Subject: Camera drone for next season

Hello,

We sell action cameras under our own brand and have everything made under contract. Our customers want to film from the air, so we need a ready-to-fly GPS camera drone with four rotors, for beginners in parks and fields in dry weather. We plan on 30,000 a year.

It carries our camera: 59 x 41 x 29 mm, up to 65 g, with its own cell. The pilot can set it anywhere from level to 40 degrees down, and it must stay 10 mm off flat ground at every setting. Power comes from the 11.1 V, 2,200 mAh pack that we already sell: 105 x 34 x 24 mm, 170 g, 25C, with an XT60 plug. Both must come out without tools. The box will promise 0.23 hours of hovering at 85 W.

This is a 500 mm class machine. With its propellers on, it should fit a 520 mm square and stand no taller than 210 mm. Take-off mass stays under 900 g, and full thrust should be at least twice the weight, so that it copes with wind. Beginners land hard: a level drop of 100 mm onto hard ground must break nothing. It works with our 2.4 GHz handset to 200 m in the open. Lights seen from below should tell front from rear and warn of a flat battery.

The maker is a moulded-toy factory. Its tools for anything as large as the body must open in one straight pull, without side slides. Its assembly line does no soldering; that is done beforehand on benches.

We aim at a factory cost of 85 US dollars, with the battery but without camera and handset.

Regards,
Product manager, cameras

The designer's answer:

## What has to stay in the air

I plan on 760 g at take-off, or 7.5 N. The promised hover takes 85 W x 0.23 h = 19.6 Wh, 80% of the pack's 24.4 Wh. The hard landing brings 0.76 x 9.81 x 0.1 = 0.75 J, or 0.19 J a leg; at the 860 g of the check below, 0.21 J.

**1. Large propellers, spread wide.** Four propellers of 150 mm would make a handier craft, but have only 0.071 m² of disc. Four of 210 mm have 0.139 m². Ideal hover power goes with one over the root of disc area, so the small ones cost 40% more power. The promised hover would then take 27 Wh, more than the pack holds. The four motors stand 179 mm from the centre, 253 mm apart along a side. Tips pass 43 mm apart, and the discs fill a 463 mm square.

**2. Direct drive.** A hover takes 0.027 N·m at 5,200 rpm. By the square law, 8,500 rpm takes 0.072 N·m. A 920 rpm/V outrunner gives 0.0104 N·m/A, so 0.12 N·m at 12 A. A gear would add a pinion, a wheel and another shaft in each pod and bring nothing that the motor lacks. The continuous rating is 0.06 N·m, so full throttle is for short climbs only.

**3. A rotor held by two small bearings.** Two 683 bearings stand 14 mm apart in an aluminium base. Lift pulls the 3 mm shaft up, and a clip and shim pass it to the lower bearing. At the 2.3 mm clip groove, 5.7 N / 4.15 mm² = 1.4 MPa. The aluminium bell drives the propeller by two flats, so the thread carries no torque. Clockwise rotors have left-hand threads, which tighten as they run, and an O-ring under each nut resists loosening.

## One body that hides the wires

**4. Two shells, not plates and tubes.** A plate frame needs four tubes and their clamps, and still wants a cover over the wiring. Two ABS shells, 1.4 mm thick and joined at a height of 134 mm, are frame and cover in one, and each arm becomes a closed box. Every vent and screw hole runs along the mould's pull, so neither shell needs a slide. A lip 1.2 mm high lines them up, and 25 screws from below close them.

**5. Glass-filled nylon under the motors.** Each motor stands on a PA6-GF30 seat that three pod screws clamp between the shells. It keeps the warm metal base off the ABS.

**6. Separate legs.** Legs moulded onto the lower shell would deepen its tool by some 100 mm, and one broken leg would scrap the body. One leg tool serves all four corners, and two screws change a leg; at the front right the aerial is peeled off first. The feet reach 153 mm from the centre. I estimate 70 to 105 N a foot in the drop, against about 110 N that a foot takes; both are still to be tested. At 860 g the upper figure may pass that, so the foot first needs a stronger ankle or a soft pad.

## Camera below, battery behind

**7. A hand clamp, not a motorised gimbal.** The cost aim decides this: a gimbal adds motors and a controller. Two fingers on the camera frame lie between three on the mount, squeezed by an M5 thumb screw. About 0.1 kg at 31 mm makes 0.03 N·m. Four faces at 5 mm mean radius and a friction of 0.3 need only 5 N of clamping. Four silicone dampers on a 36 mm square carry the mount. The camera rests on a hinged gate with a snap catch.

**8. The pack slides out through the tail.** A belly hatch would open straight onto the camera mount. So the pack runs on two rails under a screwed tray, with 1.1 mm of play at each side and soft foam above. A latched door closes the tail, and a pull tab draws the pack out.

## Keeping the compass quiet

**9. GPS and compass ride above the roof.** Their dish puts the module 40 mm above the power board, over a copper shield. Ribs fit the module's cut corner, so it goes in one way round only. The stowed battery leads loop up to about 23 mm below it, which is this layout's weak point.

**10. One controller in each arm.** Four identical 72 x 19 mm boards need one feed pair each, and the three phase wires stay inside the arm. A 15 A fuse guards each 12 A branch. All four at peak draw 48 A, under the pack's 25 x 2.2 = 55 A. The aerial sits in the front right leg, away from the boards, and the receiver has an amplifier. The front and rear lights have a transistor each, so they can flash differently.

**11. A latch that switches off a flat pack.** A flat battery makes the craft flash its lights and then land. Left switched on after that, lights and boards would take about 0.25 A and empty the last 5% or so of the pack, 110 mAh, in under half an hour. A pack drained that low is ruined, and can catch fire at its next charge. So a latch on the power board must open the main switch. It isn't in the model yet, where only the belly switch does that, and it needs a sixth core in the flight board's lead. The flight board is to trip it once the rotors have stood still for a minute with the pack under 10.5 V, never in flight. Sliding the belly switch off and on resets it. Once tripped, the circuit may take 0.05 mA, or 36 mAh a month.

## Making

- Shells, legs, door, tray, GPS housing and camera mount: moulded ABS. The leg has one slide, for its top face and holes. The shells' sprue stubs hide under the camera mount and the GPS dish.
- Canopy and lenses: moulded PC. Propellers: moulded PA6. Motor seats: moulded PA6-GF30.
- Motor bases, bells and nuts: 6061 aluminium, turned and drilled or milled. A cast base would still need both bearing seats bored.
- Rotor rings: steel tube, turned. Shafts: 420 stainless, turned, hardened and ground.
- Dampers: pressed silicone.
- Boards: FR4, with plugs for every lead that is joined in the body.
- Bought: wound stators, magnets, bearings, GPS module, aerial, switch, connectors and screws.

## Assembly and service

1. Press the upper bearing into the base and bond the stator on. Press the belled shaft through, with a tube backing the bearing's inner ring, so that the force doesn't cross the balls.
2. Press the lower bearing on with a sleeve over both rings; add shim and clip, then the seat.
3. Into the lower shell go lenses, light strips, switch, door, tray, power board and flight board.
4. Drop in controllers and motors and plug them together.
5. Plug in the aerial, which hangs out under its arm, and the GPS lead, whose 130 mm loop lets the roof be held 100 mm up. Close the shells and drive the 25 screws.
6. Add legs, stick the aerial into its leg, and add camera mount, propellers and nuts.
7. Slide the pack in, mate its plug outside the door and stow it over the pack's end.

For a motor or board, the propellers and legs come off first, since the feet stand in the way of some screws; then the 25 screws release the roof.

## Check against the brief

- 520 mm square: met, 463 mm. Height 210 mm: met, 190 mm.
- Mass under 900 g: 760 g planned. A sum of the pieces comes nearer 860 g with a 65 g camera. That margin of 40 g is too thin for an estimate to show a pass, so it is to be weighed; the shells are the first place to save.
- 0.23 h at 85 W: to be tested, first of all. At 5,200 rpm the rotors should lift 8.5 N for 59 W at the shafts. The ideal is 43 W, so the blades must reach 73%, which is high for moulded ones. If they fall short, larger propellers are needed; the 520 mm square has room.
- Thrust twice the weight: to be tested. 4 x 5.7 = 22.8 N would be 2.7 times the weight of 860 g.
- Tilt to 40 degrees: met, 45. Ground clearance 10 mm: 14 mm at the worst angle, before the dampers sag. They may sag by 4 mm at most, which is to be measured; stiffer ones would cure more.
- Camera size: met, the frame is 59.5 x 42.1 x 29.5 mm inside, and a foam pad fills the spare 1.1 mm of height. Mass of 65 g: the clamp holds it; the dampers' grip in a hard landing is to be tested. Pack and camera out without tools: met, with the craft held up while the camera's gate swings down.
- 100 mm drop: to be tested, once the feet have a stronger ankle or a soft pad; at 860 g they may have no margin as drawn.
- 200 m range and visibility of the lights: to be tested. They flash from 10.5 V to warn of a flat battery; the patterns that tell front from rear are still to be set.
- Straight-pull body tools and no soldering on the line: met.
- 30,000 a year: the moulds suit it; line time is not yet planned.
- 85 dollars: not costed. Hand tilt, the two-shell body and single designs for leg, lens, motor base and controller serve it.

A trade-off that I accept: the motor bearings are open to the cooling air, which suits dry weather only. Not accepted, and still open: a flat pack left switched on in the craft for some three months can still be ruined, despite the latch. So the manual has the pack taken out after flying, and forbids charging one that was left in for months. That alone doesn't prevent a fire, so I must ask the buyer whether the pack's charger refuses a drained one; if not, a charger that does must be sold with the craft.

The compass must be checked at full throttle; if the battery leads disturb it, they must be twisted together or stowed lower. The latch must be designed in and tested before release: it has to switch a flat pack off with the rotors stopped, and never while they turn.

design.py (build123d, millimetres) builds the pieces and their assembly, and ends with product, the parts list, where each made piece names the folder of its shop programs. Its other words: bodies: what moves as one, the first standing still; joins: how the copies of a body hold; joints: a tree, each at 0 in the pose drawn; after: joints that move first; holds_by: the pair that keeps a setting, or hand, or load; lifted: off the floor for this move; stops: copies that meet at the end of a range; cables: drawn only; order: each copy with the way it comes from, and how far; show: about six seconds of the product at work; comes_out: pulls right out; limbs: a latch, tab or flap that bends as part of its piece; yearly: how many are made in a year; spec: the ratings, loads, sizes and flows of such a product; drives: what moves each axis; tools: tool points with their payload; balances: it walks, flies, swims or balances. Part 1 of 3:

FILE: design.py
"""GPS camera quadcopter, 500 mm class: moulded X shell, four outrunner motors, damped camera mount."""

import functools
import math

from build123d import *


# The airframe is drawn with X to the left, Y aft and Z up from the ground; an arm's features with X along the arm.
HEADING = -45
ARMS = (45, 135, 225, 315)  # rear left, rear right, front right, front left
ARM_LENGTH = 179
SEAM = 134
BELLY = 99
WALL = 1.4
SKIRT, LIP_PLAY, LIP_THICK, LIP_HEIGHT = 0.6, 0.15, 0.55, 1.2  # locating lip
ARM_ROOT = 76  # outward of this, all four arms are alike
DRAFT = 1
RIB = 1.0

# Fuselage, in plan at each height: z, nose Y, nose half width, front and rear fullness, tail half width
TAIL_LEAN, TAIL_Y, TAIL_FLAT, TAIL_CORNER, NOSE_BOW = 26, 74, 25, 8, 1.5
BELLY_ROWS = [(99, -47, 23, 31, 31, 29), (101, -51, 24, 35, 35, 30), (106, -57, 23, 40, 39, 31), (114, -65, 21, 46, 47, 33), (124, -75, 18.5, 52, 55, 35.2), (134, -84, 16, 55, 60, 36)]
BACK_ROWS = [(134, -84, 16, 55, 60, 36), (145, -83.5, 15, 47, 52, 34.5), (156, -83, 13.5, 35, 38, 32), (167, -82.5, 11, 26, 27, 29), (178, -82, 8, 20, 21, 26)]
# Roof, across at each Y: Y, half width of the ridge, its height, slope of the side facets
ROOF_ROWS = [(-100, 19, 121, 20), (-80, 13, 140.5, 24), (-60, 10, 154, 29), (-40, 9, 163, 33), (-20, 9, 168, 34), (0, 9, 170.5, 34), (20, 9, 170.5, 33), (40, 9, 168.5, 30), (60, 10, 164, 26), (80, 11, 157, 20)]
# Arm, across at each x: x, half width at the seam, top, bottom
ARM_ROWS = [(29, 24.5, 156, 108), (39, 24, 155.4, 108.4), (49, 23.2, 154.6, 109), (59, 22.3, 153.7, 110), (69, 21.2, 152.8, 111.1), (79, 20.1, 151.8, 112.3), (89, 19, 150.8, 113.5), (99, 17.8, 149.8, 114.7),
            (109, 16.6, 148.8, 115.9), (119, 15.5, 147.8, 117.1), (129, 14.5, 146.7, 118.3), (139, 14.2, 146, 119.4), (149, 15.5, 148, 120.6), (159, 18.3, 151.8, 121.9), (169, 20.6, 152.4, 122.6), (179, 21.2, 152.2, 123)]
# Motor pod: radius and height along the outline
POD_DOME = [(22, 134), (21.2, 141), (19.6, 147), (17.9, 151.3)]
POD_TOP, POD_TOP_R, POD_MOUTH_D = 153, 15.9, 29.2
POD_BOWL = [(22, 134), (21.4, 128), (19.6, 123.8), (16.2, 121.5)]
CAGE_ROWS = [(108, 175, 9.5, 7.5), (121.8, 176.5, 17.6, 11.6), (130, 176.5, 18, 12)]  # z, centre and radius of the outer end, radius of the inner end
CAGE_HEEL, CAGE_WAIST = 155.5, 108  # x of the inner end; angle at which the outer end turns in
WINDOW_ANGLES, WINDOW_SPAN, WINDOW_SILL, WINDOW_R = (33, -33, 104, -104), 38, 143.8, 17.6
GILLS, GILL_SILL, GILL_WIDTH, GILL_LEAN = [(149.5, 9.6), (154.5, 11), (159.3, 11)], 140.5, 2.2, 2  # x and inner y of each
NECK_VENT, NECK_VENT_D = 152, 4
CAGE_SLOTS, CAGE_SLOT_LENGTH, CAGE_SLOT_R = [(34, 4.2), (72, 2.7), (93, 2.7), (114, 2.7)], 4.8, 14  # angle and width of each
CAGE_EYE_X, CAGE_EYE = 191.6, (2, 4.2)
POD_TONGUE_Z, POD_TONGUE_SPAN, POD_TONGUE_PROUD = 131.4, 110, 0.2
GROOVE_WIDTH, GROOVE_DEPTH, COLLAR_GROOVE = 0.9, 0.4, 139.5
PANEL_LINES = [[(53, -25), (56, -17), (62, -10.5), (70, -8), (100, -6.6), (138, -5)], [(60, -25), (62.5, -18), (67, -13), (73, -10.6)], [(91, 21), (87, 16.5), (77, 12), (58, 7.5)], [(82, 7), (110, 6), (138, 5)],
               [(141, 5.6), (150, 6.2), (158, 6.6)], [(141, -5.6), (150, -6.2), (158, -6.6)]]
HULL_LINES = [[(11.8, -82), (12.7, -76), (13.7, -66), (14.8, -55), (16.6, -45)], [(16.2, -81.5), (17.8, -75), (19, -65), (20, -54)], [(20.5, -14), (22, 14), (25, 32), (28, 47)]]  # two on each cheek, one on each shoulder
TAIL_ARCH, THUMB_NOTCH = (47, 15), (18, 4.5)  # width and height
CANOPY = [(9.5, -55), (19.5, -30), (10, -23)]
CANOPY_FLANGE, CANOPY_DEPTH = 1.8, 2.6

# Thread-forming screws, 2.2 mm
SCREW_D, PILOT_D, CLEAR_D, HEAD_ROOM_D, BOSS_D, TUBE_D = 2.2, 1.75, 2.5, 4.7, 4.6, 7
POD_SCREW_PLACES, POD_SCREW_Z = [(17, 0), (19, 136), (19, -136)], 125.2  # radius and angle about the motor
ARM_SCREWS = [(136, 8.6), (136, -8.6)]
BODY_SCREWS = [(0, -76), (45, 7), (-45, 7), (28.2, 57.5), (-28.2, 57.5)]
SHELL_SCREW_Z, SHELL_SCREW_LENGTH = 132.2, 8
SPRUE_D, SPRUE_ROOM_D = 4, 5.5  # each shell's sprue leaves a stub, which stands in a hole of the piece that is screwed over it

# Legs
LEG_TOP, LEG_WALL, LEG_PLATE = 107, 1.4, 3
LEG_ROWS = [(107, 84.5, 8.2), (94, 96.5, 6.9), (81, 107.5, 6.1), (68, 116.5, 5.7), (55, 124.5, 5.6), (42, 131, 5.5), (29, 136.5, 5.5), (16, 141, 5.5), (3, 144.5, 5.5)]  # z, outer x, half width
LEG_HOLLOW = [(59, 104), (61.5, 94), (68, 86), (81, 79.5), (95, 70), (110, 53.5), (124, 29), (132, 11), (135.5, 0)]  # inner edge: x, z
FOOT_ROWS = [(0, 154, 13.7), (1.8, 154, 13.7), (11, 141.8, 5.2)]
LEG_SCREWS, LEG_SCREW_LENGTH, LEG_TAB_R = (56.5, 63.5), 13, 4.5
LEG_SPIGOT, LEG_SPIGOT_D, LEG_SPIGOT_BORE = 78, 6.6, 4.4  # hollow for the aerial
ANKLE_RIB = [(136.5, 0), (153, 0), (141.5, 13), (135, 32), (133.5, 32)]
ANKLE_PAD = [(139.8, 9), (146, 9), (146, 30), (135.4, 30), (138.2, 16)]
SOCKET_FROM, SOCKET_TO, SOCKET_WIDTH, SOCKET_BOSS_TOP = 52, 85, 17, 119

# Lights
LENS_X, LENS_LENGTH, LENS_WIDTH, LENS_DEPTH, LENS_Z, LENS_TILT = 114, 45, 18, 6.3, 117.6, 6.5
LENS_WALL, LENS_SEAT, LENS_TAB, LENS_PLAY = 1.2, 123, 1.2, 0.15
STRIP_SIZE, STRIP_LAMP = (41, 8, 1.0), 13
LAMP_X, LAMP_D, LAMP_STEM_D, LAMP_SEAT = 121, 6, 3, 148

# Boards
ESC_X, ESC_Z, ESC_SIZE, ESC_RIBS, ESC_PROP, ESC_NOTCH = 81, 128, (72, 19, 1.2), (68, 88.5), 52.5, (2, 1.2)  # notched at the inner rib
POWER_Z, POWER_SIZE, POWER_HOLES, POST_HOLE_D = 138, (58, 72, 1.6), (15, 31), 6.4
FLIGHT_Z, FLIGHT_SIZE, FLIGHT_PITCH, FLIGHT_KEY, GROMMET_HOLE_D, GROMMET_D, GROMMET_FLANGE = 148, (42, 46, 1.2), 30.5, 3, 4, 6, 1.8
ARM_FEED, BATTERY_PADS, LIGHT_PLUG, LOGIC_PLUG, SWITCH_PLUG = (32, 3.5), [(24, 3), (24, -6)], (23, 32), (0, -31), (-25, -4)
FEED_HOLE_D, BATTERY_HOLE_D, STRIP_PADS = 1.6, 3, 16.5
ESC_FEED, ESC_SIGNAL, ESC_PHASES = (49, 2.5), (55.3, 5.8), (104, 3.5)  # XT30 upright, JST SH, MR30 lying outward
SIGNAL_PLUG, SUPPLY_PLUG, GPS_PLUG, AERIAL_PLUG = (17.5, 5), (6.5, -19), (0, 19), (-1.3, -19.8)
AERIAL_SIZE, AERIAL_AT, AERIAL_SLOPE = (26, 4, 0.3), (103.5, 4.5, 69), 56  # in the front right leg

# Battery bay
BATTERY_SIZE, BATTERY_Z, BAY_PLAY = (34, 105, 24), 104.5, 1.1
RAIL_X, TRAY_FOOT_Z, TRAY_SCREWS, TRAY_END, TRAY_WALL, BULKHEAD = 12, 110, [(23.5, -31), (23.5, 8)], 38, 1.2, (32, 12)
SHELF_X, SHELF_FROM, SHELF_END, WINDOWS_Y = 29, 21, 48, -8
FOAM, FOAM_SQUEEZE = 1.6, 0.3  # ahead of the battery and under the camera
TAPE_SIZE, TAPE_X, TAPE_Y, TAPE_RAMP = (5, 20, 4), 13.6, -3, (6, 1.6)  # soft foam over the battery, behind a ramp
PULL_TAB, PULL_TAB_SIZE = [(25, 0), (52.5, 0), (56.5, 3.5), (63, 16.5)], (15, 0.25)  # Y, and height over the battery's underside
PLUG_SIZE, PLUG_AT, BALANCE_SIZE, BALANCE_AT = (8, 15.5), (-4, 46.5, 135.5), (7.6, 5.7, 12.4), (17, 58, 123)  # the XT60 pair is stowed over the battery's end

# Belly switch, beside the damper plate
SWITCH_AT, SWITCH_SIZE, SWITCH_THROW, SLIDER_PROUD = (-26.5, -12), (4.4, 9, 4.6), 2, 2
SWITCH_BEZEL = (5.2, 9.4, 0.4)

# Battery door
DOOR_OPEN, DOOR_WIDTH, DOOR_HEAD, DOOR_INSET, DOOR_HINGE_Z, DOOR_KNUCKLE_D = 104, 43.6, 130.3, 2.6, 102, 4
DOOR_PEG_D, DOOR_PEG_END, DOOR_SILL = 2.9, 24.6, 2.9
LATCH_WIDTH, LATCH_SLITS, LATCH_ROOT, LATCH_TAB = 10, 24, 26.8, 8
LATCH_DEPTH, LATCH_HEEL, LATCH_LEAF, LATCH_ARM, LATCH_BARB, LATCH_BEND = 11, 29.7, 1.6, 2.8, 1.1, 7.5  # the spring behind the door
LUG_X, LUG_REACH, LUG_FACE, STOP_SIZE = (18.6, 21.6), 10, 2.6, (2.3, 3)  # two lugs stop the open door on the tray
BUFFER_PLAY, BUFFER_Z = 0.5, (5, 11)  # two ribs on the shut door stand behind the battery

# GPS dish
GPS_Y, GPS_D, PLINTH_D, PLINTH_TOP, GPS_RIM, GPS_TOP = 46, 48, 20, 171.5, 182, 190
GPS_SCREW_X, GPS_LEAD_Y, GPS_LEAD_D, GPS_SEAT, GPS_BOARD = 5.5, -4.2, 7.8, 179.5, 26
GPS_KEY, GPS_RIBS, GPS_FENCE, GPS_PEG, GPS_PEG_D, GPS_SPRUE_Y = 4, 7, 2.5, (5.5, 5.5), 2, 4

# Outrunner 2212, heights from the motor's foot
MOTOR_Z, MOTOR_D, MOTOR_HEIGHT, MOTOR_HOLES = 130, 27.4, 26.5, (16, 19)  # standard 16 x 19 foot, M3
BASE_FLANGE, BASE_COLLAR_D, BASE_TUBE_D, BASE_HEIGHT, BASE_BORE_D, BASE_VENT_D, BASE_VENT_R = 3.5, 11.5, 9.5, 20, 6, 4, 9.6
BEARING_BORE, BEARING_D, BEARING_WIDTH, LOWER_BEARING_Z = 3, 7, 3, 0  # bearing 683; the lower one is flush, so that the clip goes on from the side
BEARING_SEAT_D = BEARING_D - 0.01  # N7
STATOR_D, STATOR_Z, STATOR_STACK, STATOR_TEETH, COIL_HEAD = 22, 8, 12, 12, 1.8
MAGNETS, MAGNET_SIZE, MAGNET_Z, MAGNET_PLAY, AIR_GAP = 14, (1.4, 4, 14), 7, 0.1, 0.3
RING_Z, RING_TOP, RING_BORE, GLUE_PLAY = 6.5, 22.5, 25.5, 0.04
BELL_SPIGOT, BELL_CONE_Z, BELL_TOP_D, BELL_WEB, BELL_HUB_D, BELL_VENTS, BELL_VENT_D, BELL_VENT_R = 2.5, 23, 23, 1.8, 7, 6, 5, 8.6
BELL_SLOT_Z, BELL_SLOT_WIDTH = 24, 3
BELL_NOSE, BELL_RECESS_D, BELL_SPIGOT_BORE = (4.2, 0.5), 21.6, 23.3  # the nose, across and high, bears on the upper bearing's inner ring
SHAFT_FOOT, SHAFT_TOP, CLIP_GROOVE_D, CLIP_THICK, SHIM_THICK = -2.1, 28.5, 2.3, 0.6, 0.3
NECK_D, NECK_FLATS, NECK_HEIGHT, STUB_D, STUB_TOP, RELIEF_D, RELIEF_WIDTH = 8, 6.4, 4, 6, 43.5, 4.6, 2  # M6 stub
SEAT_THICK, SEAT_D, SEAT_SPIGOT = 2.5, 26, 0.8
LEAD_NOTCH, LEAD_PITCH, SLEEVE_SECTION, SLEEVE_SPAN, LEAD_CLAMP_R = 6, 1.65, (5.95, 2.6), (12.5, 23), 18  # the phase leads' way out, toward the arm

# Propeller: radius, y and z of the leading edge, y and z of the trailing edge, thickness
BLADE_ROWS = [(5, 4.5, 6.8, -4.5, 2.4, 3.4), (17.5, 8, 9.2, -8, 2, 2.8), (30, 10.4, 10.2, -11, 2.3, 2.4), (42.5, 11, 10.3, -12, 2.7, 2.2), (55, 10.6, 10.3, -11.5, 3.3, 2),
              (67.5, 9.7, 10.4, -10.3, 4.4, 1.8), (80, 8.4, 10.5, -8.7, 5.8, 1.6), (92.5, 6.6, 10.7, -6.4, 7.5, 1.3), (105, 2.8, 10.8, -2.8, 9.6, 1)]
BLADE_EDGE, HUB_D, HUB_HEIGHT = 0.7, 14.6, 9.5
LOCK_RING, LOCK_RECESS = (6, 1.5), (9.6, 1.2)  # an O-ring 6 x 1.5, squeezed by a fifth under the nut
HUB_SPRUE_Y, HUB_SPRUE_D, HUB_SPRUE_ROOM = 5.2, 2.2, 0.6  # the stub of its sprue stands in one of two pockets in the bell
BLADE_ANGLES = (80, -25, 114, -5)
NUT_FLANGE_D, NUT_FLANGE, NUT_OGIVE = 14.6, 1.2, [(6.5, 1.2), (5, 10), (1, 17.8)]
NUT_HEIGHT, NUT_TIP_D, NUT_DRILL_DEPTH, NUT_THREAD_DEPTH, NUT_HOLE_Z, NUT_HOLE_D = 18, 1.6, 10.2, 8.5, 13.2, 2

# Camera mount
ADAPTER_SIZE, MOUNT_SCREW_Y, MOUNT_HEAD_DEPTH = 25, 7.5, 1.5
PLATE_SIZE, PLATE_THICK, UPPER_PLATE_Z, LOWER_PLATE_Z = 50, 2.6, 93.2, 80.2
DAMPER_PITCH, DAMPER_D, DAMPER_NECK_D, DAMPER_HEAD_D, DAMPER_HEAD, DAMPER_BORE = 36, 14, 7.4, 10, 1.2, 5.2
DAMPER_WALL = 1.2
TILT_Y, TILT_Z, FINGER, FINGER_GAP, FINGER_R, TILT_SCREW_D, TILT_SCREW_LENGTH = -2, 71.5, 3, 3.15, 7.5, 5, 45  # action camera knuckle, M5
KNOB_D, KNOB_LENGTH, SLEEVE_D, SLEEVE_LENGTH, BOLT_SEAT = 16, 9, 10, 24, 24.7
TILT_BORE, HEXAGON_POCKET = 5.3, 8.2
CAMERA_SIZE, CAMERA_Y, CAMERA_Z, CAMERA_PLAY = (59, 29, 41), 2, 40.3, 0.25
CAMERA_LENS_D, CAMERA_LENS_AT = 22, (16, 4.3)
FRAME_WALL, FRAME_CHEEK, FRAME_LIP, FRAME_R, FRAME_SPLIT = 1.6, 1.4, 2.2, 4, -13.5
SHUTTER_AT, SHUTTER_SLOT = (19.5, 1.5), (8, 7)
HINGE_D, HINGE_PIN_D, HINGE_PIN_LENGTH, HINGE_MIDDLE = 5, 2, 30, 14
PIN_TIGHT_D, PIN_FREE_D = 1.92, 2.25
CATCH_WIDTH, CATCH_THICK, CATCH_HEIGHT, CATCH_LEDGE, CATCH_LIP, CATCH_BEND = 16, 2, 16.5, 14, (2.6, 3), 6.5
BARB_WIDTH, CATCH_BARB = 5, 1.2

POD = (ARM_LENGTH, 0)
POD_SCREWS = [(r * math.cos(math.radians(a)), r * math.sin(math.radians(a))) for r, a in POD_SCREW_PLACES]
SEAT_Z = MOTOR_Z - SEAT_THICK
LEAN = math.radians(TAIL_LEAN)
DOOR_HINGE_Y = TAIL_Y - (SEAM - DOOR_HINGE_Z) * math.tan(LEAN) - DOOR_INSET / math.cos(LEAN)
BAY_HALF = BATTERY_SIZE[0] / 2 + BAY_PLAY
BAY_FRONT = -BATTERY_SIZE[1] / 2 - BAY_PLAY
DECK_Z = BATTERY_Z + BATTERY_SIZE[2] + TAPE_SIZE[2] * (1 - FOAM_SQUEEZE)
ADAPTER_HEIGHT = BELLY - UPPER_PLATE_Z - PLATE_THICK
MOUNT_BOSS_Z = BELLY - ADAPTER_HEIGHT + WALL
KNUCKLE_HALF = 1.5 * FINGER + FINGER_GAP
ON_FLOOR = (Align.CENTER, Align.CENTER, Align.MIN)


def post(at, d, z0, z1, draft=DRAFT / 2):
    """A drafted round boss or core pin that is d across at its free end z1."""
    root = d / 2 + abs(z1 - z0) * math.tan(math.radians(draft))
    plane = Plane((*at, z0), z_dir=(0, 0, z1 - z0))
    return Solid.make_cone(root, d / 2, abs(z1 - z0), plane) if draft else Solid.make_cylinder(d / 2, abs(z1 - z0), plane)


def block(x0, x1, y0, y1, z0, z1, draft=DRAFT / 2):
    """A drafted rib or pad that has the given outline at its free end z1."""
    (x0, x1), (y0, y1), grow = sorted((x0, x1)), sorted((y0, y1)), abs(z1 - z0) * math.tan(math.radians(draft))
    low, high = sorted(((z0, grow), (z1, 0)))
    corners = [[Vector(x, y, z) for x, y in ((x0 - g, y0 - g), (x1 + g, y0 - g), (x1 + g, y1 + g), (x0 - g, y1 + g))] for z, g in (low, high)]
    sides = [[corners[0][k - 1], corners[0][k], corners[1][k], corners[1][k - 1]] for k in range(4)]
    return Solid(Shell([Face(Wire.make_polygon(p)) for p in (corners[0][::-1], corners[1], *sides)]))


def lofted(sections, ruled=False):
    """A solid through the sections, with true planes for its flat sides."""
    return Solid(Shell([Face(f.outer_wire()) if f.is_planar else f for f in Solid.make_loft(sections, ruled).faces()])).fix()


def on_arms(*shapes):
    return [Rot(0, 0, a) * s for a in ARMS for s in shapes]


def both_sides(points):
    return [(side * x, y) for side in (1, -1) for x, y in points]


def corners(x, y):
    return both_sides([(x, y), (x, -y)])


def flight_posts():
    """The last one stands off the square, so that the flight board fits one way round only"""
    *square, (x, y) = corners(FLIGHT_PITCH / 2, FLIGHT_PITCH / 2)
    return [*square, (x, y - FLIGHT_KEY)]


def hull_outline(row, tail_y, side_in=0.0, nose_in=0.0, tail_in=0.0):
    """The fuselage in plan: bowed nose, two flanks, flat tail between two corner facets."""
    z, nose_y, nose, front, rear, tail = row
    nose_y, tail_y = nose_y + nose_in, tail_y - tail_in
    flank = [(nose - 0.6 * side_in, nose_y), (front - side_in, -25), (rear - side_in, 10), (tail - 0.8 * side_in, tail_y - TAIL_CORNER + 0.6 * tail_in)]
    flat = TAIL_FLAT - 0.4 * side_in
    left, right = [Vector(x, y, z) for x, y in flank], [Vector(-x, y, z) for x, y in reversed(flank)]
    stern = [left[-1], Vector(flat, tail_y, z), Vector(-flat, tail_y, z), right[0]]
    return Wire([Edge.make_bezier(*left), *(Edge.make_line(a, b) for a, b in zip(stern, stern[1:])), Edge.make_bezier(*right), Edge.make_bezier(right[-1], (0, nose_y - 2 * NOSE_BOW, z), left[0])])


@functools.cache
def belly(wall=0.0):
    """The lower fuselage; with a wall, the room in it."""
    wires = []
    for k, row in enumerate(BELLY_ROWS):
        z = row[0] + wall * max(1 - k / 3, 0)
        sink = (0.35, 0.75, 1.05, 1.25, 1.15, 1.05)[k]
        wires.append(hull_outline((z, *row[1:]), TAIL_Y - (SEAM - z) * math.tan(LEAN), wall * sink, wall * min(1.3 * sink, 1.35), wall / math.cos(LEAN)))
    return lofted(wires)


@functools.cache
def roof(wall=0.0):
    """All that lies under the ridge and its two side facets."""
    wires = []
    for k, (y, half, top, slope) in enumerate(ROOF_ROWS):
        before, after = ROOF_ROWS[max(k - 1, 0)], ROOF_ROWS[min(k + 1, len(ROOF_ROWS) - 1)]
        top -= wall * math.hypot(1, (after[2] - before[2]) / (after[0] - before[0]))
        half -= wall * 0.3
        eave = top - (70 - half) * math.tan(math.radians(slope))
        rim = [(half, y, top), (70, y, eave), (70, y, 80), (-70, y, 80), (-70, y, eave), (-half, y, top)]
        wires.append(Wire([Edge.make_bezier(rim[-1], (0, y, top + 1), rim[0]), *(Edge.make_line(a, b) for a, b in zip(rim, rim[1:]))]))
    return lofted(wires)


@functools.cache
def back(wall=0.0):
    """The upper fuselage; with a wall, the room in it."""
    sinks = (1.05, 1.3, 1.4, 1.3, 1.2)
    sides = lofted([hull_outline(row, TAIL_Y - (row[0] - SEAM) / 20, wall * sink, wall * 1.35, wall / math.cos(LEAN)) for row, sink in zip(BACK_ROWS, sinks)])
    return (sides & roof(wall)).solid()


@functools.cache
def arm(side, wall=0.0):
    """The upper (1) or lower (-1) half of an arm with its neck; with a wall, the room in it."""
    wires = []
    for x, half, top, bottom in ARM_ROWS:
        half, high = half - wall, side * (abs((top if side > 0 else bottom) - SEAM) - wall)
        neck = min(max((x - 125) / 35, 0), 1)
        rise, full = (0.8 + 0.15 * neck, 0.58 + 0.12 * neck) if side > 0 else (0.85 + 0.2 * neck, 0.64 + 0.24 * neck)
        poles = [(half, 0), (half - abs(high) * rise / 25, high * rise), (half * full, high * (1.6 - rise / 2))]
        points = [(x, y, SEAM + z) for y, z in poles] + [(x, -y, SEAM + z) for y, z in reversed(poles)]
        wires.append(Wire([Edge.make_bezier(*points), Edge.make_line(points[-1], points[0])]))
    return lofted(wires)


@functools.cache
def pod(side, wall=0.0):
    """The dome (1) or the bowl (-1) round a motor."""
    with BuildPart() as part:
        with BuildSketch(Plane.XZ):
            with BuildLine():
                if side > 0:
                    flank = Spline([(r - wall, z - wall * k / 7) for k, (r, z) in enumerate(POD_DOME)], tangents=[(-0.05, 1), (-0.45, 1)])
                    flank = TangentArc(flank @ 1, (POD_TOP_R - wall / 4, POD_TOP - wall), tangent=flank % 1)
                else:
                    flank = Spline([(r - wall * c, z + wall * s) for (r, z), c, s in zip(POD_BOWL, (1, 1, 0.75, 0.3), (0, 0.2, 0.65, 1))], tangents=[(-0.04, -1), (-1, -0.3)])
                Polyline(flank @ 1, (0, (flank @ 1).Y), (0, SEAM), (POD_DOME[0][0] - wall, SEAM))
            make_face()
        revolve(axis=Axis.Z)
    return Pos(*POD) * Rot(0, 0, 180) * part.part.solid()


def oval(z, x0, r0, x1, r1):
    """Two round ends joined by their tangents."""
    turn = math.acos((r0 - r1) / (x1 - x0))
    a, b = [[(x + r * math.cos(turn), s * r * math.sin(turn), z) for s in (1, -1)] for x, r in ((x0, r0), (x1, r1))]
    return Wire([Edge.make_three_point_arc(b[1], (x1 + r1, 0, z), b[0]), Edge.make_line(b[0], a[0]), Edge.make_three_point_arc(a[0], (x0 - r0, 0, z), a[1]), Edge.make_line(a[1], b[1])])


def cage(wall=0.0):
    """The vented cone under a pod."""
    wires, c, s = [], math.cos(math.radians(CAGE_WAIST)), math.sin(math.radians(CAGE_WAIST))
    for (z, x, r, heel), lift, sink in zip(CAGE_ROWS, (1, 0.5, 0.5), (0.6, 1, 1)):
        z, r, heel = z + wall * lift, r - wall * sink, heel - wall * sink
        flank = [(x + r * c, r * s), (x + r * c - 5.5 * s, r * s + (r - heel) * 0.9 * c), (CAGE_HEEL + 9, heel), (CAGE_HEEL, heel)]
        left, right = [(u, v, z) for u, v in flank], [(u, -v, z) for u, v in reversed(flank)]
        wires.append(Wire([Edge.make_three_point_arc(right[-1], (x + r, 0, z), left[0]), Edge.make_bezier(*left), Edge.make_three_point_arc(left[-1], (CAGE_HEEL - heel, 0, z), right[0]), Edge.make_bezier(*right)]))
    return lofted(wires, ruled=True)


def socket(wall=0.0):
    """The pad under an arm that a leg is screwed to."""
    r = SOCKET_WIDTH / 2 - wall
    return lofted([oval(z, SOCKET_FROM + r + wall, r + g, SOCKET_TO - r - wall, r + g) for z, g in ((LEG_TOP + wall, 0), (122, 0.6))], ruled=True)


def ellipse_plug(grow, z0, z1, draft=DRAFT):
    """The lens's outline, grown by so much at the height of its seat, and widening upward by the draft."""
    rims = [(z, grow + (z - LENS_SEAT) * math.tan(math.radians(draft))) for z in (z0, z1)]
    return lofted([Wire(Edge.make_ellipse(LENS_LENGTH / 2 + g, LENS_WIDTH / 2 + g, Plane((LENS_X, 0, z)))) for z, g in rims], ruled=True)


@functools.cache
def upper_vents():
    """Windows, gills and holes of one pod and neck, all drawn upward."""
    with BuildPart() as part:
        with BuildSketch(Plane.XY.offset(WINDOW_SILL)):
            half = math.radians(WINDOW_SPAN / 2)
            with BuildSketch(mode=Mode.PRIVATE) as window:
                Polygon((0, 0), (26, -26 * math.tan(half)), (26, 26 * math.tan(half)), align=None)
                Circle(WINDOW_R, mode=Mode.SUBTRACT)
            add([Pos(*POD) * Rot(0, 0, a) * window.sketch for a in WINDOW_ANGLES])
        extrude(amount=12, taper=-2)
        for side in (1, -1):
            with BuildSketch(Plane.XY.offset(GILL_SILL)):
                for x, y in GILLS:
                    with Locations(Location((x + GILL_LEAN / 4, side * (y + 4.5)), side * (90 + 18))):
                        RectangleRounded(9, GILL_WIDTH, 0.8)
            extrude(amount=14, taper=-1)
    holes = [post(POD, POD_MOUTH_D, POD_TOP + 2, POD_TOP - 2.5, 2), post((NECK_VENT, 0), NECK_VENT_D, POD_TOP, 145), post((LAMP_X, 0), LAMP_STEM_D + 0.25, POD_TOP, 144)]
    return [*part.part.solids(), *holes]


@functools.cache
def panel_grooves():
    """The styling grooves on top of an arm."""
    with BuildPart() as part:
        with BuildSketch(Plane.XY.offset(SEAM + 2.4)):
            with BuildLine():
                for line in PANEL_LINES:
                    Spline(line)
                Line((COLLAR_GROOVE, -18), (COLLAR_GROOVE, 18))
            trace(line_width=GROOVE_WIDTH)
        extrude(amount=24, dir=(0, 0, 1))
        add(arm(1, GROOVE_DEPTH), mode=Mode.SUBTRACT)
    return part.part.solids()


@functools.cache
def hull_grooves():
    """The styling grooves along the nose's cheeks and the roof's shoulders."""
    with BuildPart() as part:
        with BuildSketch(Plane.XY.offset(SEAM + 2.4)):
            with BuildLine():
                for line in HULL_LINES:
                    Spline(line)
            trace(line_width=GROOVE_WIDTH)
            mirror(about=Plane.YZ)
        extrude(amount=40, dir=(0, 0, 1))
        add(back(GROOVE_DEPTH), mode=Mode.SUBTRACT)
    return part.part.solids()


def canopy_prism(grow):
    with BuildPart() as part:
        with BuildSketch(Plane.XY.offset(148)):
            Polygon(*CANOPY, *[(-x, y) for x, y in reversed(CANOPY)], align=None)
            offset(amount=grow + 0.2, kind=Kind.INTERSECTION)
        extrude(amount=26, taper=DRAFT)
    return part.part.solid()


def tail_arch(size, y0, y1):
    """A segment of a circle that stands on the seam, between two places along Y."""
    with BuildPart() as part:
        with BuildSketch(Plane.XZ.offset(-y0)):
            with BuildLine():
                arc = ThreePointArc((-size[0] / 2, SEAM), (0, SEAM + size[1]), (size[0] / 2, SEAM))
                Line(arc @ 1, arc @ 0)
            make_face()
        extrude(amount=y1 - y0, dir=(0, 1, 0))
    return part.part.solid()


def plinth(wall=0.0):
    return post((0, GPS_Y), PLINTH_D - 2 * wall, 160, PLINTH_TOP - wall, 12)


def limb_outline(inset):
    """The seam round an arm and its pod, set in by so much."""
    with BuildSketch(Plane.XY) as limb:
        with BuildLine():
            left, right = [Spline([(x, side * (half - inset)) for x, half, _, _ in ARM_ROWS]) for side in (1, -1)]
            Line(left @ 0, right @ 0)
            Line(left @ 1, right @ 1)
        make_face()
        with Locations(POD):
            Circle(POD_DOME[0][0] - inset)
    return limb.sketch.face()


def hull_face(inset):
    return Face(hull_outline((0, *BELLY_ROWS[-1][1:]), TAIL_Y, inset * 1.05, inset * 1.35, inset / math.cos(LEAN)))


def lip_outline(inset):
    with BuildSketch(Plane.XY) as outline:
        add([hull_face(inset), *on_arms(limb_outline(inset))])
    return outline.sketch.face()


@functools.cache
def upper_limb():
    """The outside of one upper arm with its pod, and the room in it."""
    pod_screws = [(ARM_LENGTH + x, y) for x, y in POD_SCREWS]
    esc_top, edge, clamp, sleeve_top = ESC_Z + ESC_SIZE[2], ESC_SIZE[1] / 2, ARM_LENGTH - LEAD_CLAMP_R, MOTOR_Z + SLEEVE_SECTION[1] - 0.2
    with BuildPart() as skin:
        add([arm(1), pod(1)])
        add([post((LAMP_X, 0), LAMP_D, 146, LAMP_SEAT, 5), *(block(x - 1.5, x + 1.5, s * (edge - 3.5), s * (edge + 2), esc_top - 1, SEAM + 1, 0) for x in ESC_RIBS for s in (1, -1))])
        add(block(clamp - 1.5, clamp + 1.5, -5, 5, sleeve_top - 1, SEAM + 1, 0))
        add(panel_grooves(), mode=Mode.SUBTRACT)
        add(upper_vents(), mode=Mode.SUBTRACT)
    with BuildPart() as room:  # bosses, and ribs that hold the speed controller and the motor's leads down
        add([arm(1, WALL), pod(1, WALL)])
        add(Solid.extrude(Pos(0, 0, SEAM - 8) * limb_outline(SKIRT), (0, 0, 8 + LIP_HEIGHT + 0.1)))
        add([post(at, BOSS_D, 154, SEAM) for at in pod_screws + ARM_SCREWS], mode=Mode.SUBTRACT)
        add([post(at, PILOT_D - 0.1, SEAM - 1, 144) for at in pod_screws] + [post(at, PILOT_D - 0.1, SEAM - 1, 142) for at in ARM_SCREWS])
        add([block(x - RIB / 2, x + RIB / 2, -24, 24, 156, 143) for x in ESC_RIBS], mode=Mode.SUBTRACT)
        add([block(x - RIB / 2, x + RIB / 2, s * (edge - 1.8), s * (edge + 1), 156, esc_top) for x in ESC_RIBS for s in (1, -1)], mode=Mode.SUBTRACT)
        add(block(clamp - RIB / 2, clamp + RIB / 2, -3.5, 3.5, 156, sleeve_top), mode=Mode.SUBTRACT)
    return skin.part.solid(), room.part.solid()


def four_arms(shape, mirrored):
    """An arm in its four places; the upper arms' grooves make them two diagonal pairs, one the mirror image of the other."""
    pair = [shape, shape.mirror(Plane.XZ) if mirrored else shape]
    return [pair[k % 2].rotate(Axis.Z, a, transform=True) for k, a in enumerate(ARMS)]


def roof_holes():
    """Holes for the GPS dish's screws and peg, and one that its lead's plug passes"""
    return [*(post((x, GPS_Y), CLEAR_D, PLINTH_TOP + 1, PLINTH_TOP - 2.5, 0) for x in (GPS_SCREW_X, -GPS_SCREW_X)), post((0, GPS_Y + GPS_LEAD_Y), GPS_LEAD_D, PLINTH_TOP + 1, PLINTH_TOP - 2.5),
            post((GPS_PEG[0], GPS_Y + GPS_PEG[1]), GPS_PEG_D + 0.3, PLINTH_TOP + 1, PLINTH_TOP - 2.5, 0)]


def upper_middle(skin_limb, room_limb):
    """The outside of the upper fuselage with four arms, and the room in it."""
    with BuildPart() as skin:
        add(back())
        add(hull_grooves(), mode=Mode.SUBTRACT)
        add(four_arms(skin_limb, True))
        add([plinth(), tail_arch(TAIL_ARCH, TAIL_Y - 1.2, TAIL_Y + 1).split(Plane((0, TAIL_Y + 0.4, SEAM), z_dir=(0, 1, math.tan(math.radians(DRAFT)))), Keep.BOTTOM)])
        add(roof_holes(), mode=Mode.SUBTRACT)
    with BuildPart() as room:  # bosses
        add([back(WALL), plinth(WALL)])
        add(Solid.extrude(Pos(0, 0, SEAM - 8) * hull_face(SKIRT), (0, 0, 8 + LIP_HEIGHT + 0.1)))
        add(four_arms(room_limb, False))
        add([tail_arch(THUMB_NOTCH, TAIL_Y - 3, TAIL_Y + 3), canopy_prism(0.1)])
        add([post(at, BOSS_D, 160, SEAM) for at in BODY_SCREWS], mode=Mode.SUBTRACT)
        add([post(at, PILOT_D - 0.1, SEAM - 1, SEAM + (6.8 if k == 0 else 9)) for k, at in enumerate(BODY_SCREWS)])
    return skin.part.solid(), room.part.solid()


def shell(limb, middle, mirrored):
    """A half shell: the fuselage with the arms' roots, and the hollow arm four times."""
    inward = lambda shape, x: shape.split(Plane.YZ.offset(x), Keep.BOTTOM)
    with BuildPart() as tip:
        add(limb[0].split(Plane.YZ.offset(ARM_ROOT), Keep.TOP))
        add(limb[1], mode=Mode.SUBTRACT)
    skin, room = middle(inward(limb[0], ARM_ROOT), inward(limb[1], ARM_ROOT + 1))
    with BuildPart() as part:
        add(skin)
        add(room, mode=Mode.SUBTRACT)
        add(four_arms(tip.part, mirrored))
    return part.part


def make_upper_shell():
    return shell(upper_limb(), upper_middle, True)


@functools.cache
def lower_arm_holes():
    """Cage slots and screw holes of one arm, all drawn downward."""
    with BuildPart() as slots:
        with BuildSketch(Plane.XY.offset(124.2)):
            for angle, width in CAGE_SLOTS:
                with Locations([Location((CAGE_ROWS[1][1], 0), side * angle) for side in (1, -1)]), Locations((CAGE_SLOT_R, 0)):
                    RectangleRounded(CAGE_SLOT_LENGTH, width, 0.4 * width)
            with Locations((CAGE_EYE_X, 0)):
                RectangleRounded(*CAGE_EYE, 0.9)
            with Locations((151, -8.2)):
                RectangleRounded(2.4, 3, 1)
        extrude(amount=-17, taper=-DRAFT / 2)
    holes = [screw_well((ARM_LENGTH + x, y), POD_SCREW_Z, SEAT_Z) for x, y in POD_SCREWS] + [screw_well(at, SHELL_SCREW_Z, SEAM) for at in ARM_SCREWS]
    holes += [post((x, 0), PILOT_D, LEG_TOP - 1, SOCKET_BOSS_TOP - 1.2, 0) for x in LEG_SCREWS] + [post((LEG_SPIGOT, 0), LEG_SPIGOT_D + 0.35, LEG_TOP - 1, LEG_TOP + WALL + 0.5)]
    return [*slots.part.solids(), *holes]


def screw_well(at, seat, top):
    """The well for a screw's head, and the hole for its shank."""
    return post(at, HEAD_ROOM_D, BELLY - 1, seat).fuse(post(at, CLEAR_D, seat - 1, top + 0.5, 0)).solid()


@functools.cache
def belly_holes():
    """Battery opening, switch slot and screw holes of the fuselage."""
    sill, half = DOOR_HINGE_Y - DOOR_SILL, DOOR_WIDTH / 2 + 0.25
    grow = (DOOR_HEAD - DOOR_HINGE_Z + 1.7) * math.tan(math.radians(DRAFT / 2))
    x, y = SWITCH_AT
    return [block(-half, half, sill + grow, TAIL_Y + 4, BELLY - 1, DOOR_HEAD), block(x - 1.3, x + 1.3, y - 1.5 - SWITCH_THROW / 2, y + 1.5 + SWITCH_THROW / 2, BELLY - 1, BELLY + WALL + 0.5, 0),
            *(screw_well(at, SHELL_SCREW_Z, SEAM) for at in BODY_SCREWS), *(post((0, s * MOUNT_SCREW_Y), PILOT_D, BELLY - ADAPTER_HEIGHT, BATTERY_Z - 1.2, 0) for s in (1, -1))]


def pod_tongue():
    """The band under the seam at a pod's outer end."""
    r = POD_BOWL[0][0] + POD_TONGUE_PROUD
    with BuildPart() as part:
        with BuildSketch(Plane.XZ):
            Polygon((r - 1, POD_TONGUE_Z), (r - 0.1, POD_TONGUE_Z), (r, SEAM), (r - 1, SEAM), align=None)
        revolve(axis=Axis.Z, revolution_arc=POD_TONGUE_SPAN)
    return Pos(*POD) * Rot(0, 0, -POD_TONGUE_SPAN / 2) * part.part.solid()


@functools.cache
def lower_limb():
    """The outside of one lower arm with bowl, cage and leg socket, and the room in it."""
    pod_screws, edge = [(ARM_LENGTH + x, y) for x, y in POD_SCREWS], ESC_SIZE[1] / 2 + 0.15
    with BuildPart() as skin:
        add([arm(-1), pod(-1)])
        add([cage(), socket(), pod_tongue()])
        add(lower_arm_holes(), mode=Mode.SUBTRACT)
    with BuildPart() as room:  # bosses, the lens's collar, and ribs that carry the speed controller
        add([arm(-1, WALL), pod(-1, WALL)])
        add([cage(WALL), socket(WALL)])
        add([post(at, TUBE_D, 106, SEAT_Z) for at in pod_screws] + [post(at, TUBE_D, 112, SEAM) for at in ARM_SCREWS], mode=Mode.SUBTRACT)
        add([post(at, BOSS_D + 0.3, SEAT_Z + 1, SEAT_Z - SEAT_SPIGOT) for at in pod_screws])
        add(ellipse_plug(1.3, 110, LENS_SEAT, -DRAFT), mode=Mode.SUBTRACT)
        add([block(x - RIB / 2, x + RIB / 2, -24, 24, 106, ESC_Z) for x in ESC_RIBS], mode=Mode.SUBTRACT)
        add([block(x - RIB / 2 + 0.05, x + RIB / 2 - 0.05, s * y, s * 24, ESC_Z - 1, ESC_Z + ESC_SIZE[2] - 0.1) for x, y in zip(ESC_RIBS, (edge - ESC_NOTCH[1], edge)) for s in (1, -1)], mode=Mode.SUBTRACT)
        add(ellipse_plug(LENS_PLAY, 110, LENS_SEAT + 1))
    return skin.part.solid(), room.part.solid()


def socket_bosses():
    """Two braced bosses for a leg's screws, and a prop under the speed controller's XT30 socket"""
    top, main = SOCKET_BOSS_TOP - 1.5, LEG_SCREWS[1]
    with BuildPart() as part:
        add([post((x, 0), BOSS_D, LEG_TOP, SOCKET_BOSS_TOP) for x in LEG_SCREWS])
        add([block(ESC_PROP, ESC_RIBS[0], -RIB / 2, RIB / 2, LEG_TOP, top), block(main - RIB / 2, main + RIB / 2, -12, 12, LEG_TOP, top - 0.5), block(ESC_PROP - RIB / 2, ESC_PROP + RIB / 2, -7, 7, BELLY, ESC_Z)])
    return part.part


def peg_seats():
    """Two troughs, open above, that the door's pegs drop into"""
    r = DOOR_PEG_D / 2 + 0.12
    with BuildPart() as part:
        for x in (20, -DOOR_PEG_END - 0.25):
            with BuildSketch(Plane((x, DOOR_HINGE_Y, DOOR_HINGE_Z), x_dir=(0, 1, 0), z_dir=(1, 0, 0))):
                Polygon((-0.45 * r, -r), (0.45 * r, -r), (r, -0.45 * r), (r + 0.05, 4), (-r - 0.05, 4), (-r, -0.45 * r), align=None)
            extrude(amount=DOOR_PEG_END + 0.25 - 20)
    return part.part.solids()


def lower_middle(skin_limb, room_limb):
    """The outside of the belly with four arms, and the room in it."""
    (x, y), (w, l, _), bezel, sill = SWITCH_AT, SWITCH_SIZE, SWITCH_BEZEL, DOOR_HINGE_Y - DOOR_SILL
    with BuildPart() as skin:
        add(belly())
        add(four_arms(skin_limb, False))
        add([post((0, y), BOSS_D, BELLY + 0.5, MOUNT_BOSS_Z) for y in (MOUNT_SCREW_Y, 0, -MOUNT_SCREW_Y)])  # two bosses and the sprue's stub, inside the mount's adapter
        add(block(x - bezel[0] / 2, x + bezel[0] / 2, y - bezel[1] / 2, y + bezel[1] / 2, BELLY + 0.5, BELLY - bezel[2], 15))
        add(belly_holes(), mode=Mode.SUBTRACT)
    with BuildPart() as room:  # bosses, battery rails, the door's seats and the switch's nest
        add(belly(WALL))
        add(four_arms(room_limb, False))
        add(on_arms(socket_bosses()), mode=Mode.SUBTRACT)
        add([*(post(at, TUBE_D, BELLY, SEAM) for at in BODY_SCREWS), *(post(at, BOSS_D, BELLY, TRAY_FOOT_Z) for at in both_sides(TRAY_SCREWS)),
             *(post((0, s * MOUNT_SCREW_Y), BOSS_D, BELLY, BATTERY_Z - 0.2) for s in (1, -1)),
             *(block(s * RAIL_X - RIB / 2, s * RAIL_X + RIB / 2, -60, sill - 0.5, BELLY, BATTERY_Z) for s in (1, -1)),
             block(0.6 - LUG_X[0], LUG_X[0] - 0.6, sill - 1.2, sill + 1.4, BELLY, DOOR_HINGE_Z),
             *(block(s * 21, s * (DOOR_PEG_END + 1.5), sill + 0.2, TAIL_Y - 10, BELLY, DOOR_HINGE_Z + 3) for s in (1, -1)),
             block(x - w / 2 - RIB, x + w / 2 + RIB, y - l / 2 - RIB, y + l / 2 + RIB, BELLY, BELLY + WALL + 2.8)], mode=Mode.SUBTRACT)
        add([block(x - w / 2 - 0.12, x + w / 2 + 0.12, y - l / 2 - 0.12, y + l / 2 + 0.12, BELLY + WALL + 4, BELLY + WALL, 0),
             *peg_seats(),
             *(post(at, PILOT_D, TRAY_FOOT_Z + 1, TRAY_FOOT_Z - 8, 0) for at in both_sides(TRAY_SCREWS))])
    return skin.part.solid(), room.part.solid()


def shell_lip():
    """The lip that stands up into the upper shell."""
    with BuildPart() as part:
        with BuildSketch(Plane.XY.offset(SEAM)):
            add(lip_outline(SKIRT + LIP_PLAY))
            add(lip_outline(SKIRT + LIP_PLAY + LIP_THICK), mode=Mode.SUBTRACT)
        extrude(amount=LIP_HEIGHT, dir=(0, 0, 1))
    return part.part


def make_lower_shell():
    with BuildPart() as part:
        add([shell(lower_limb(), lower_middle, False), shell_lip()])
    return part.part


def make_canopy():
    with BuildPart() as part:
        add(canopy_top())
        add(roof(CANOPY_DEPTH), mode=Mode.SUBTRACT)
    return part.part


def canopy_top():
    """The pane, flush with the roof, on a flange that is glued under it."""
    return (canopy_prism(0) & roof()).solid().fuse((canopy_prism(CANOPY_FLANGE) & roof(WALL + 0.06)).solid()).solid()


def dish(wall=0.0):
    with BuildPart() as part:
        with BuildSketch(Plane.XZ):
            rim = GPS_D / 2 - wall
            Polygon((0, PLINTH_TOP + wall), (PLINTH_D / 2 - wall / 4, PLINTH_TOP + wall), (rim - 0.4 + wall / 4, GPS_RIM - 3.8 + wall), (rim, GPS_RIM), (0, GPS_RIM), align=None)
        revolve(axis=Axis.Z)
    return part.part


def dish_pilots():
    return [post((x, 0), PILOT_D, PLINTH_TOP - 1, GPS_SEAT - 2, 0) for x in (GPS_SCREW_X, -GPS_SCREW_X)]


def gps_outline():
    """The receiver's square, whose one cut corner keys it."""
    with BuildSketch() as outline:
        Rectangle(GPS_BOARD, GPS_BOARD)
        chamfer(outline.vertices().sort_by(Axis((0, 0, 0), (1, 1, 0)))[-1], GPS_KEY)
    return outline.sketch


def gps_nest():
    """Eight stepped ribs carry the receiver and clock its compass; a ninth stands in its cut corner"""
    with BuildPart() as part:
        ribs = [Rot(0, 0, a) * block(GPS_BOARD / 2 - 4, GPS_BOARD / 2 + 2, y - RIB / 2, y + RIB / 2, PLINTH_TOP, GPS_SEAT + GPS_FENCE) for a in range(0, 360, 90) for y in (GPS_RIBS, -GPS_RIBS)]
        add([*ribs, Rot(0, 0, 45) * block(GPS_BOARD / 2, GPS_BOARD / 2 + 5, -RIB / 2, RIB / 2, PLINTH_TOP, GPS_SEAT + GPS_FENCE)])
        add(dish(WALL / 2), mode=Mode.INTERSECT)
        with BuildSketch(Plane.XY.offset(GPS_SEAT)):
            add(gps_outline())
            offset(amount=0.1, kind=Kind.INTERSECTION)
        extrude(amount=GPS_FENCE + 1, taper=-DRAFT, mode=Mode.SUBTRACT)
    return part.part.solids()


def make_gps_dish():
    with BuildPart() as part:
        add(dish())
        add(dish(WALL), mode=Mode.SUBTRACT)
        add(gps_nest())
        # Two bosses take screws from inside the roof, and a peg turns the dish the right way
        add([*(post((x, 0), BOSS_D, PLINTH_TOP + 1, GPS_SEAT - 1) for x in (GPS_SCREW_X, -GPS_SCREW_X)), post(GPS_PEG, GPS_PEG_D, PLINTH_TOP + 0.5, PLINTH_TOP - WALL, 2)])
        add(dish_pilots(), mode=Mode.SUBTRACT)
        with Locations((0, GPS_LEAD_Y, GPS_RIM)):
            Hole(GPS_LEAD_D / 2)
        with Locations((0, GPS_SPRUE_Y, PLINTH_TOP)):
            Cylinder(SPRUE_ROOM_D / 2, WALL, align=ON_FLOOR, mode=Mode.SUBTRACT)
    return part.part


def cap_dome(wall=0.0):
    with BuildPart() as part:
        with BuildSketch(Plane.XZ):
            with BuildLine():
                crown = Bezier((GPS_D / 2 - wall * 1.9, GPS_RIM), (GPS_D / 2 - wall * 1.9 - 0.3, GPS_RIM + 4.5 - wall), (14, GPS_TOP - wall), (4, GPS_TOP - wall))
                Polyline(crown @ 1, (0, GPS_TOP - wall), (0, GPS_RIM), crown @ 0)
            make_face()
        revolve(axis=Axis.Z)
    return part.part


def make_gps_cap():
    with BuildPart() as part:
        add(cap_dome())
        add(cap_dome(WALL), mode=Mode.SUBTRACT)
        with BuildSketch(Plane.XY.offset(GPS_RIM)):  # spigot
            Circle(GPS_D / 2 - WALL - 0.15)
            Circle(GPS_D / 2 - WALL * 1.9, mode=Mode.SUBTRACT)
        extrude(amount=-1.2)
        with BuildPart(mode=Mode.SUBTRACT):
            with BuildSketch(Plane.XY.offset(GPS_RIM + 2)):
                with PolarLocations(15, 4, 45):
                    Rectangle(18, GROOVE_WIDTH)
            extrude(amount=GPS_TOP - GPS_RIM)
            add(cap_dome(GROOVE_DEPTH), mode=Mode.SUBTRACT)
    return part.part

def lens_form(wall=0.0):
    """A light lens in its place along the arm: a tilted dome under an upright collar."""
    top, wires = LENS_SEAT + LENS_TAB, []
    for drop, size in ((0, 0.985), (0.3, 0.945), (0.56, 0.83), (0.78, 0.63), (0.93, 0.37), (0.995, 0.1)):
        plane = Plane((LENS_X, 0, LENS_Z - drop * (LENS_DEPTH - wall)), x_dir=(1, 0, math.tan(math.radians(LENS_TILT))), z_dir=(-math.tan(math.radians(LENS_TILT)), 0, 1))
        wires.append(Wire(Edge.make_ellipse(size * (LENS_LENGTH / 2 - 1.3 * wall), size * (LENS_WIDTH / 2 - wall), plane)))
    collar = Solid.make_loft([wires[0], Wire(Edge.make_ellipse(LENS_LENGTH / 2 - 1.3 * wall, LENS_WIDTH / 2 - wall, Plane((LENS_X, 0, top + bool(wall)))))], True)
    dome = Solid.make_loft(wires)
    rim = lambda solid: min(solid.faces().filter_by(GeomType.PLANE), key=lambda f: abs(f.center().Z - LENS_Z))
    return Solid(Shell([*(collar.faces() - [rim(collar)]), *(dome.faces() - [rim(dome)])])).fix()


@functools.cache
def lens_outside():
    beads = []
    for i in range(-5, 6):
        for j in (-1, 0, 1) if i % 2 == 0 else (-1.5, -0.5, 0.5, 1.5):
            x, y = 3.2 * i, 4.2 * j
            sink = 1 - (2 * x / LENS_LENGTH) ** 2 - (2 * y / LENS_WIDTH) ** 2
            if sink > 0.3:
                normal = Vector(4 * x / LENS_LENGTH**2, 4 * y / LENS_WIDTH**2, -math.sqrt(sink) / LENS_DEPTH).normalized()
                centre = Vector(x, y, -LENS_DEPTH * math.sqrt(sink)) - normal * 2.2
                beads.append(Pos(LENS_X, 0, LENS_Z) * Rot(0, -LENS_TILT, 0) * Pos(centre) * Rot(90, 0, 0) * Rot(0, 0, 90) * Solid.make_sphere(2.55))
    with BuildPart() as part:
        add(lens_form())
        add(beads)
        with BuildSketch(Plane.XY.offset(LENS_SEAT)):  # two tabs
            with Locations((LENS_X, 0)):
                Rectangle(8, LENS_WIDTH + 2 * LENS_TAB)
        extrude(amount=LENS_TAB)
    return part.part


def make_light_lens():
    with BuildPart() as part:
        add(lens_outside())
        add(lens_form(LENS_WALL), mode=Mode.SUBTRACT)
    return part.part


def make_top_lens():
    with BuildPart() as part:
        Cone(LAMP_D / 2, LAMP_D / 2 - 0.3, 1.8, align=ON_FLOOR)
        fillet(part.edges().sort_by(Axis.Z)[-1], 1.2)
        add(post((0, 0), LAMP_STEM_D, 0, -2.5, 0))  # stem
    return part.part


def leg_section(z, outer, half, inner=48):
    """A leg across at one height: a round nose and two flanks that open inward by the draft."""
    nose, flare = 1.25 * half, math.tan(math.radians(DRAFT * 1.2))
    back_half = half + (outer - nose - inner) * flare
    poles = [(outer - nose, half, z), (outer - nose * 0.3, half - nose * 0.7 * flare, z), (outer + nose * 0.136, half * 0.55, z)]
    poles += [(x, -y, z) for x, y, z in reversed(poles)]
    flanks = [poles[-1], (inner, -back_half, z), (inner, back_half, z), poles[0]]
    return Wire([Edge.make_bezier(*poles), *(Edge.make_line(a, b) for a, b in zip(flanks, flanks[1:]))])


@functools.cache
def leg_shank(wall=0.0):
    slopes = [(b[1] - a[1]) / (a[0] - b[0]) for a, b in zip(LEG_ROWS, LEG_ROWS[1:])]
    return lofted([leg_section(z, x - wall * math.hypot(1, slope), half - wall, 48 - wall) for (z, x, half), slope in zip(LEG_ROWS, slopes + slopes[-1:])])


def leg_foot(wall=0.0):
    """The half cone; its flat slope wants a greater offset across for the same wall."""
    rows = [(z + wall * lift, x - wall * nose, half - wall * side) for (z, x, half), lift, nose, side in zip(FOOT_ROWS, (1, 0.4, 0), (2.2, 2.2, 1.7), (1.75, 1.75, 1.4))]
    wires = [leg_section(*row, inner=125) for row in rows]
    sole = Plane((LEG_HOLLOW[-1][0], 0, rows[0][0]))
    wires[0] = wires[0].rotate(Axis(sole.origin, (0, 1, 0)), DRAFT * (1 if wall else -1) * 0.6 * (-1 if wall else 1))
    return lofted(wires, ruled=True)


def leg_behind():
    """All that lies inward of the leg's open edge and its screw tab."""
    with BuildPart() as part:
        with BuildSketch(Plane.XZ):
            with BuildLine():
                edge = Spline(LEG_HOLLOW)
                Polyline(edge @ 1, (LEG_HOLLOW[-1][0], -25), (20, -25), (20, LEG_TOP + 25), (LEG_HOLLOW[0][0], LEG_TOP + 25), edge @ 0)
            make_face()
        extrude(amount=40, both=True)
    return part.part


@functools.cache
def leg_outside():
    with BuildPart() as groove:
        with BuildSketch(Plane.YZ.offset(80)):
            for inset, mode in ((0, Mode.ADD), (GROOVE_WIDTH + 0.2, Mode.SUBTRACT)):
                with BuildLine():
                    for side in (1, -1):
                        Bezier((0, 99 - inset), (side * (3.5 - inset), 99 - inset), (side * (5.4 - inset), 93), (side * (5.1 - inset), 84))
                        Bezier((side * (5.1 - inset), 84), (side * (4.4 - inset), 66), (side * (4.5 - inset), 45), (side * (4.4 - inset), 24))
                        Bezier((side * (4.4 - inset), 24), (side * (4.4 - inset), 18), (side * (3.2 - inset), 13 + inset), (0, 13 + inset))
                make_face(mode=mode)
        extrude(amount=70, dir=(1, 0, 0))
        add(leg_shank(GROOVE_DEPTH), mode=Mode.SUBTRACT)
    with BuildPart() as part:
        add([leg_shank(), leg_foot()])
        add(groove.part, mode=Mode.SUBTRACT)
    return part.part


@functools.cache
def leg_room():
    with BuildPart() as part:
        add(leg_shank(LEG_WALL))
        add(leg_foot(LEG_WALL))
        split(bisect_by=Plane((LEG_SCREWS[1], 0, LEG_TOP - LEG_PLATE), z_dir=(0.012, 0, 1)), keep=Keep.BOTTOM)
        with BuildPart(mode=Mode.SUBTRACT):
            with BuildSketch(Plane.XZ):
                Polygon(*ANKLE_RIB, align=None)
            extrude(amount=RIB, both=True)
            add(Rot(0, -90, 0) * block(0, 40, -0.6, 0.6, -155, -130), mode=Mode.INTERSECT)
        with BuildSketch(Plane.XZ):
            Polygon(*ANKLE_PAD, align=None)
        extrude(amount=FOOT_ROWS[0][2], both=True, mode=Mode.SUBTRACT)
    return part.part


def leg_tab():
    with BuildPart() as part:
        with BuildSketch(Plane.XY.offset(LEG_TOP)):
            with Locations((LEG_SCREWS[0], 0)):
                Circle(LEG_TAB_R)
            Polygon((LEG_SCREWS[0], -LEG_TAB_R), (LEG_HOLLOW[0][0] + 1, -LEG_TAB_R - 1), (LEG_HOLLOW[0][0] + 1, LEG_TAB_R + 1), (LEG_SCREWS[0], LEG_TAB_R), align=None)
        extrude(amount=-LEG_PLATE, dir=(0, 0, 1))
    return part.part


def leg_spigot():
    return post((LEG_SPIGOT, 0), LEG_SPIGOT_D, LEG_TOP - 0.5, LEG_TOP + WALL, 2)


def leg_holes():
    return [post((x, 0), d, LEG_TOP + WALL + 1, LEG_TOP - LEG_PLATE - 0.5, 0) for x, d in zip((*LEG_SCREWS, LEG_SPIGOT), (CLEAR_D, CLEAR_D, LEG_SPIGOT_BORE))]


def make_leg():
    with BuildPart() as part:
        add(leg_outside())
        add([leg_room(), leg_behind()], mode=Mode.SUBTRACT)
        add([leg_tab(), leg_spigot()])
        add(leg_holes(), mode=Mode.SUBTRACT)
    return part.part


def aerial_place():
    """On the inside of a leg's flank, along the leg."""
    flank = leg_shank(LEG_WALL).faces().sort_by_distance(AERIAL_AT)[0]
    at = flank.closest_points(AERIAL_AT)[0]
    inward = -flank.normal_at(at)
    return Plane(at, x_dir=Vector(0, 0, 1).rotate(Axis.Y, AERIAL_SLOPE).cross(inward), z_dir=inward).location


def latch_profile():
    """The door's U spring with its barb and finger tab, as (outward, along the door). Pressed too hard, the upper arm lands on the lower."""
    head, leaf, face = door_edge(DOOR_INSET - WALL), LATCH_LEAF, DOOR_INSET
    top, catch = head - 0.3, face - WALL - 0.25
    return [(face, LATCH_ROOT - leaf - 0.1), (-LATCH_DEPTH, LATCH_ROOT - leaf + 0.2), (-LATCH_DEPTH, LATCH_HEEL), (catch - 3.5, top - 0.4), (catch - 0.5, head + LATCH_BARB), (catch, head + LATCH_BARB), (catch, top),
            (face + LATCH_TAB, top - 0.12), (face + LATCH_TAB, top - 1.5), (face, top - LATCH_ARM), (leaf - LATCH_DEPTH, LATCH_HEEL - leaf), (leaf - LATCH_DEPTH, LATCH_ROOT + 0.2), (face, LATCH_ROOT)]


def door_edge(outward):
    """How far along the shut door the head of its opening lies."""
    return (DOOR_HEAD - DOOR_HINGE_Z + outward * math.sin(LEAN)) / math.cos(LEAN)


def on_door(opened, aft, up):
    """A place so far from the hinge while the door is opened by that angle, as (outward, along the door)."""
    return tuple(Vector(aft, up).rotate(Axis.Z, TAIL_LEAN + opened))[:2]


def lug_profile():
    """Lies just over the floor when the door is shut, and shows the tray an upright face when it is open."""
    r, floor = DOOR_KNUCKLE_D / 2, BELLY + WALL + 0.25 - DOOR_HINGE_Z
    return [(0, -r + 0.05), (-1, -r), on_door(0, -LUG_REACH, floor), on_door(DOOR_OPEN, LUG_FACE, LUG_REACH - 0.4), on_door(DOOR_OPEN, LUG_FACE, 0), (r, 5), (r, 0)]


def door_web(outline, x0, x1):
    """A drafted web on the inside of the door."""
    with BuildPart() as part:
        with BuildSketch(Plane.YZ):
            Polygon(*outline, align=None)
        extrude(amount=DOOR_WIDTH, both=True)
        add(Rot(90, 0, 0) * block(x0, x1, -10, 25, -DOOR_INSET, LUG_REACH), mode=Mode.INTERSECT)
    return part.part
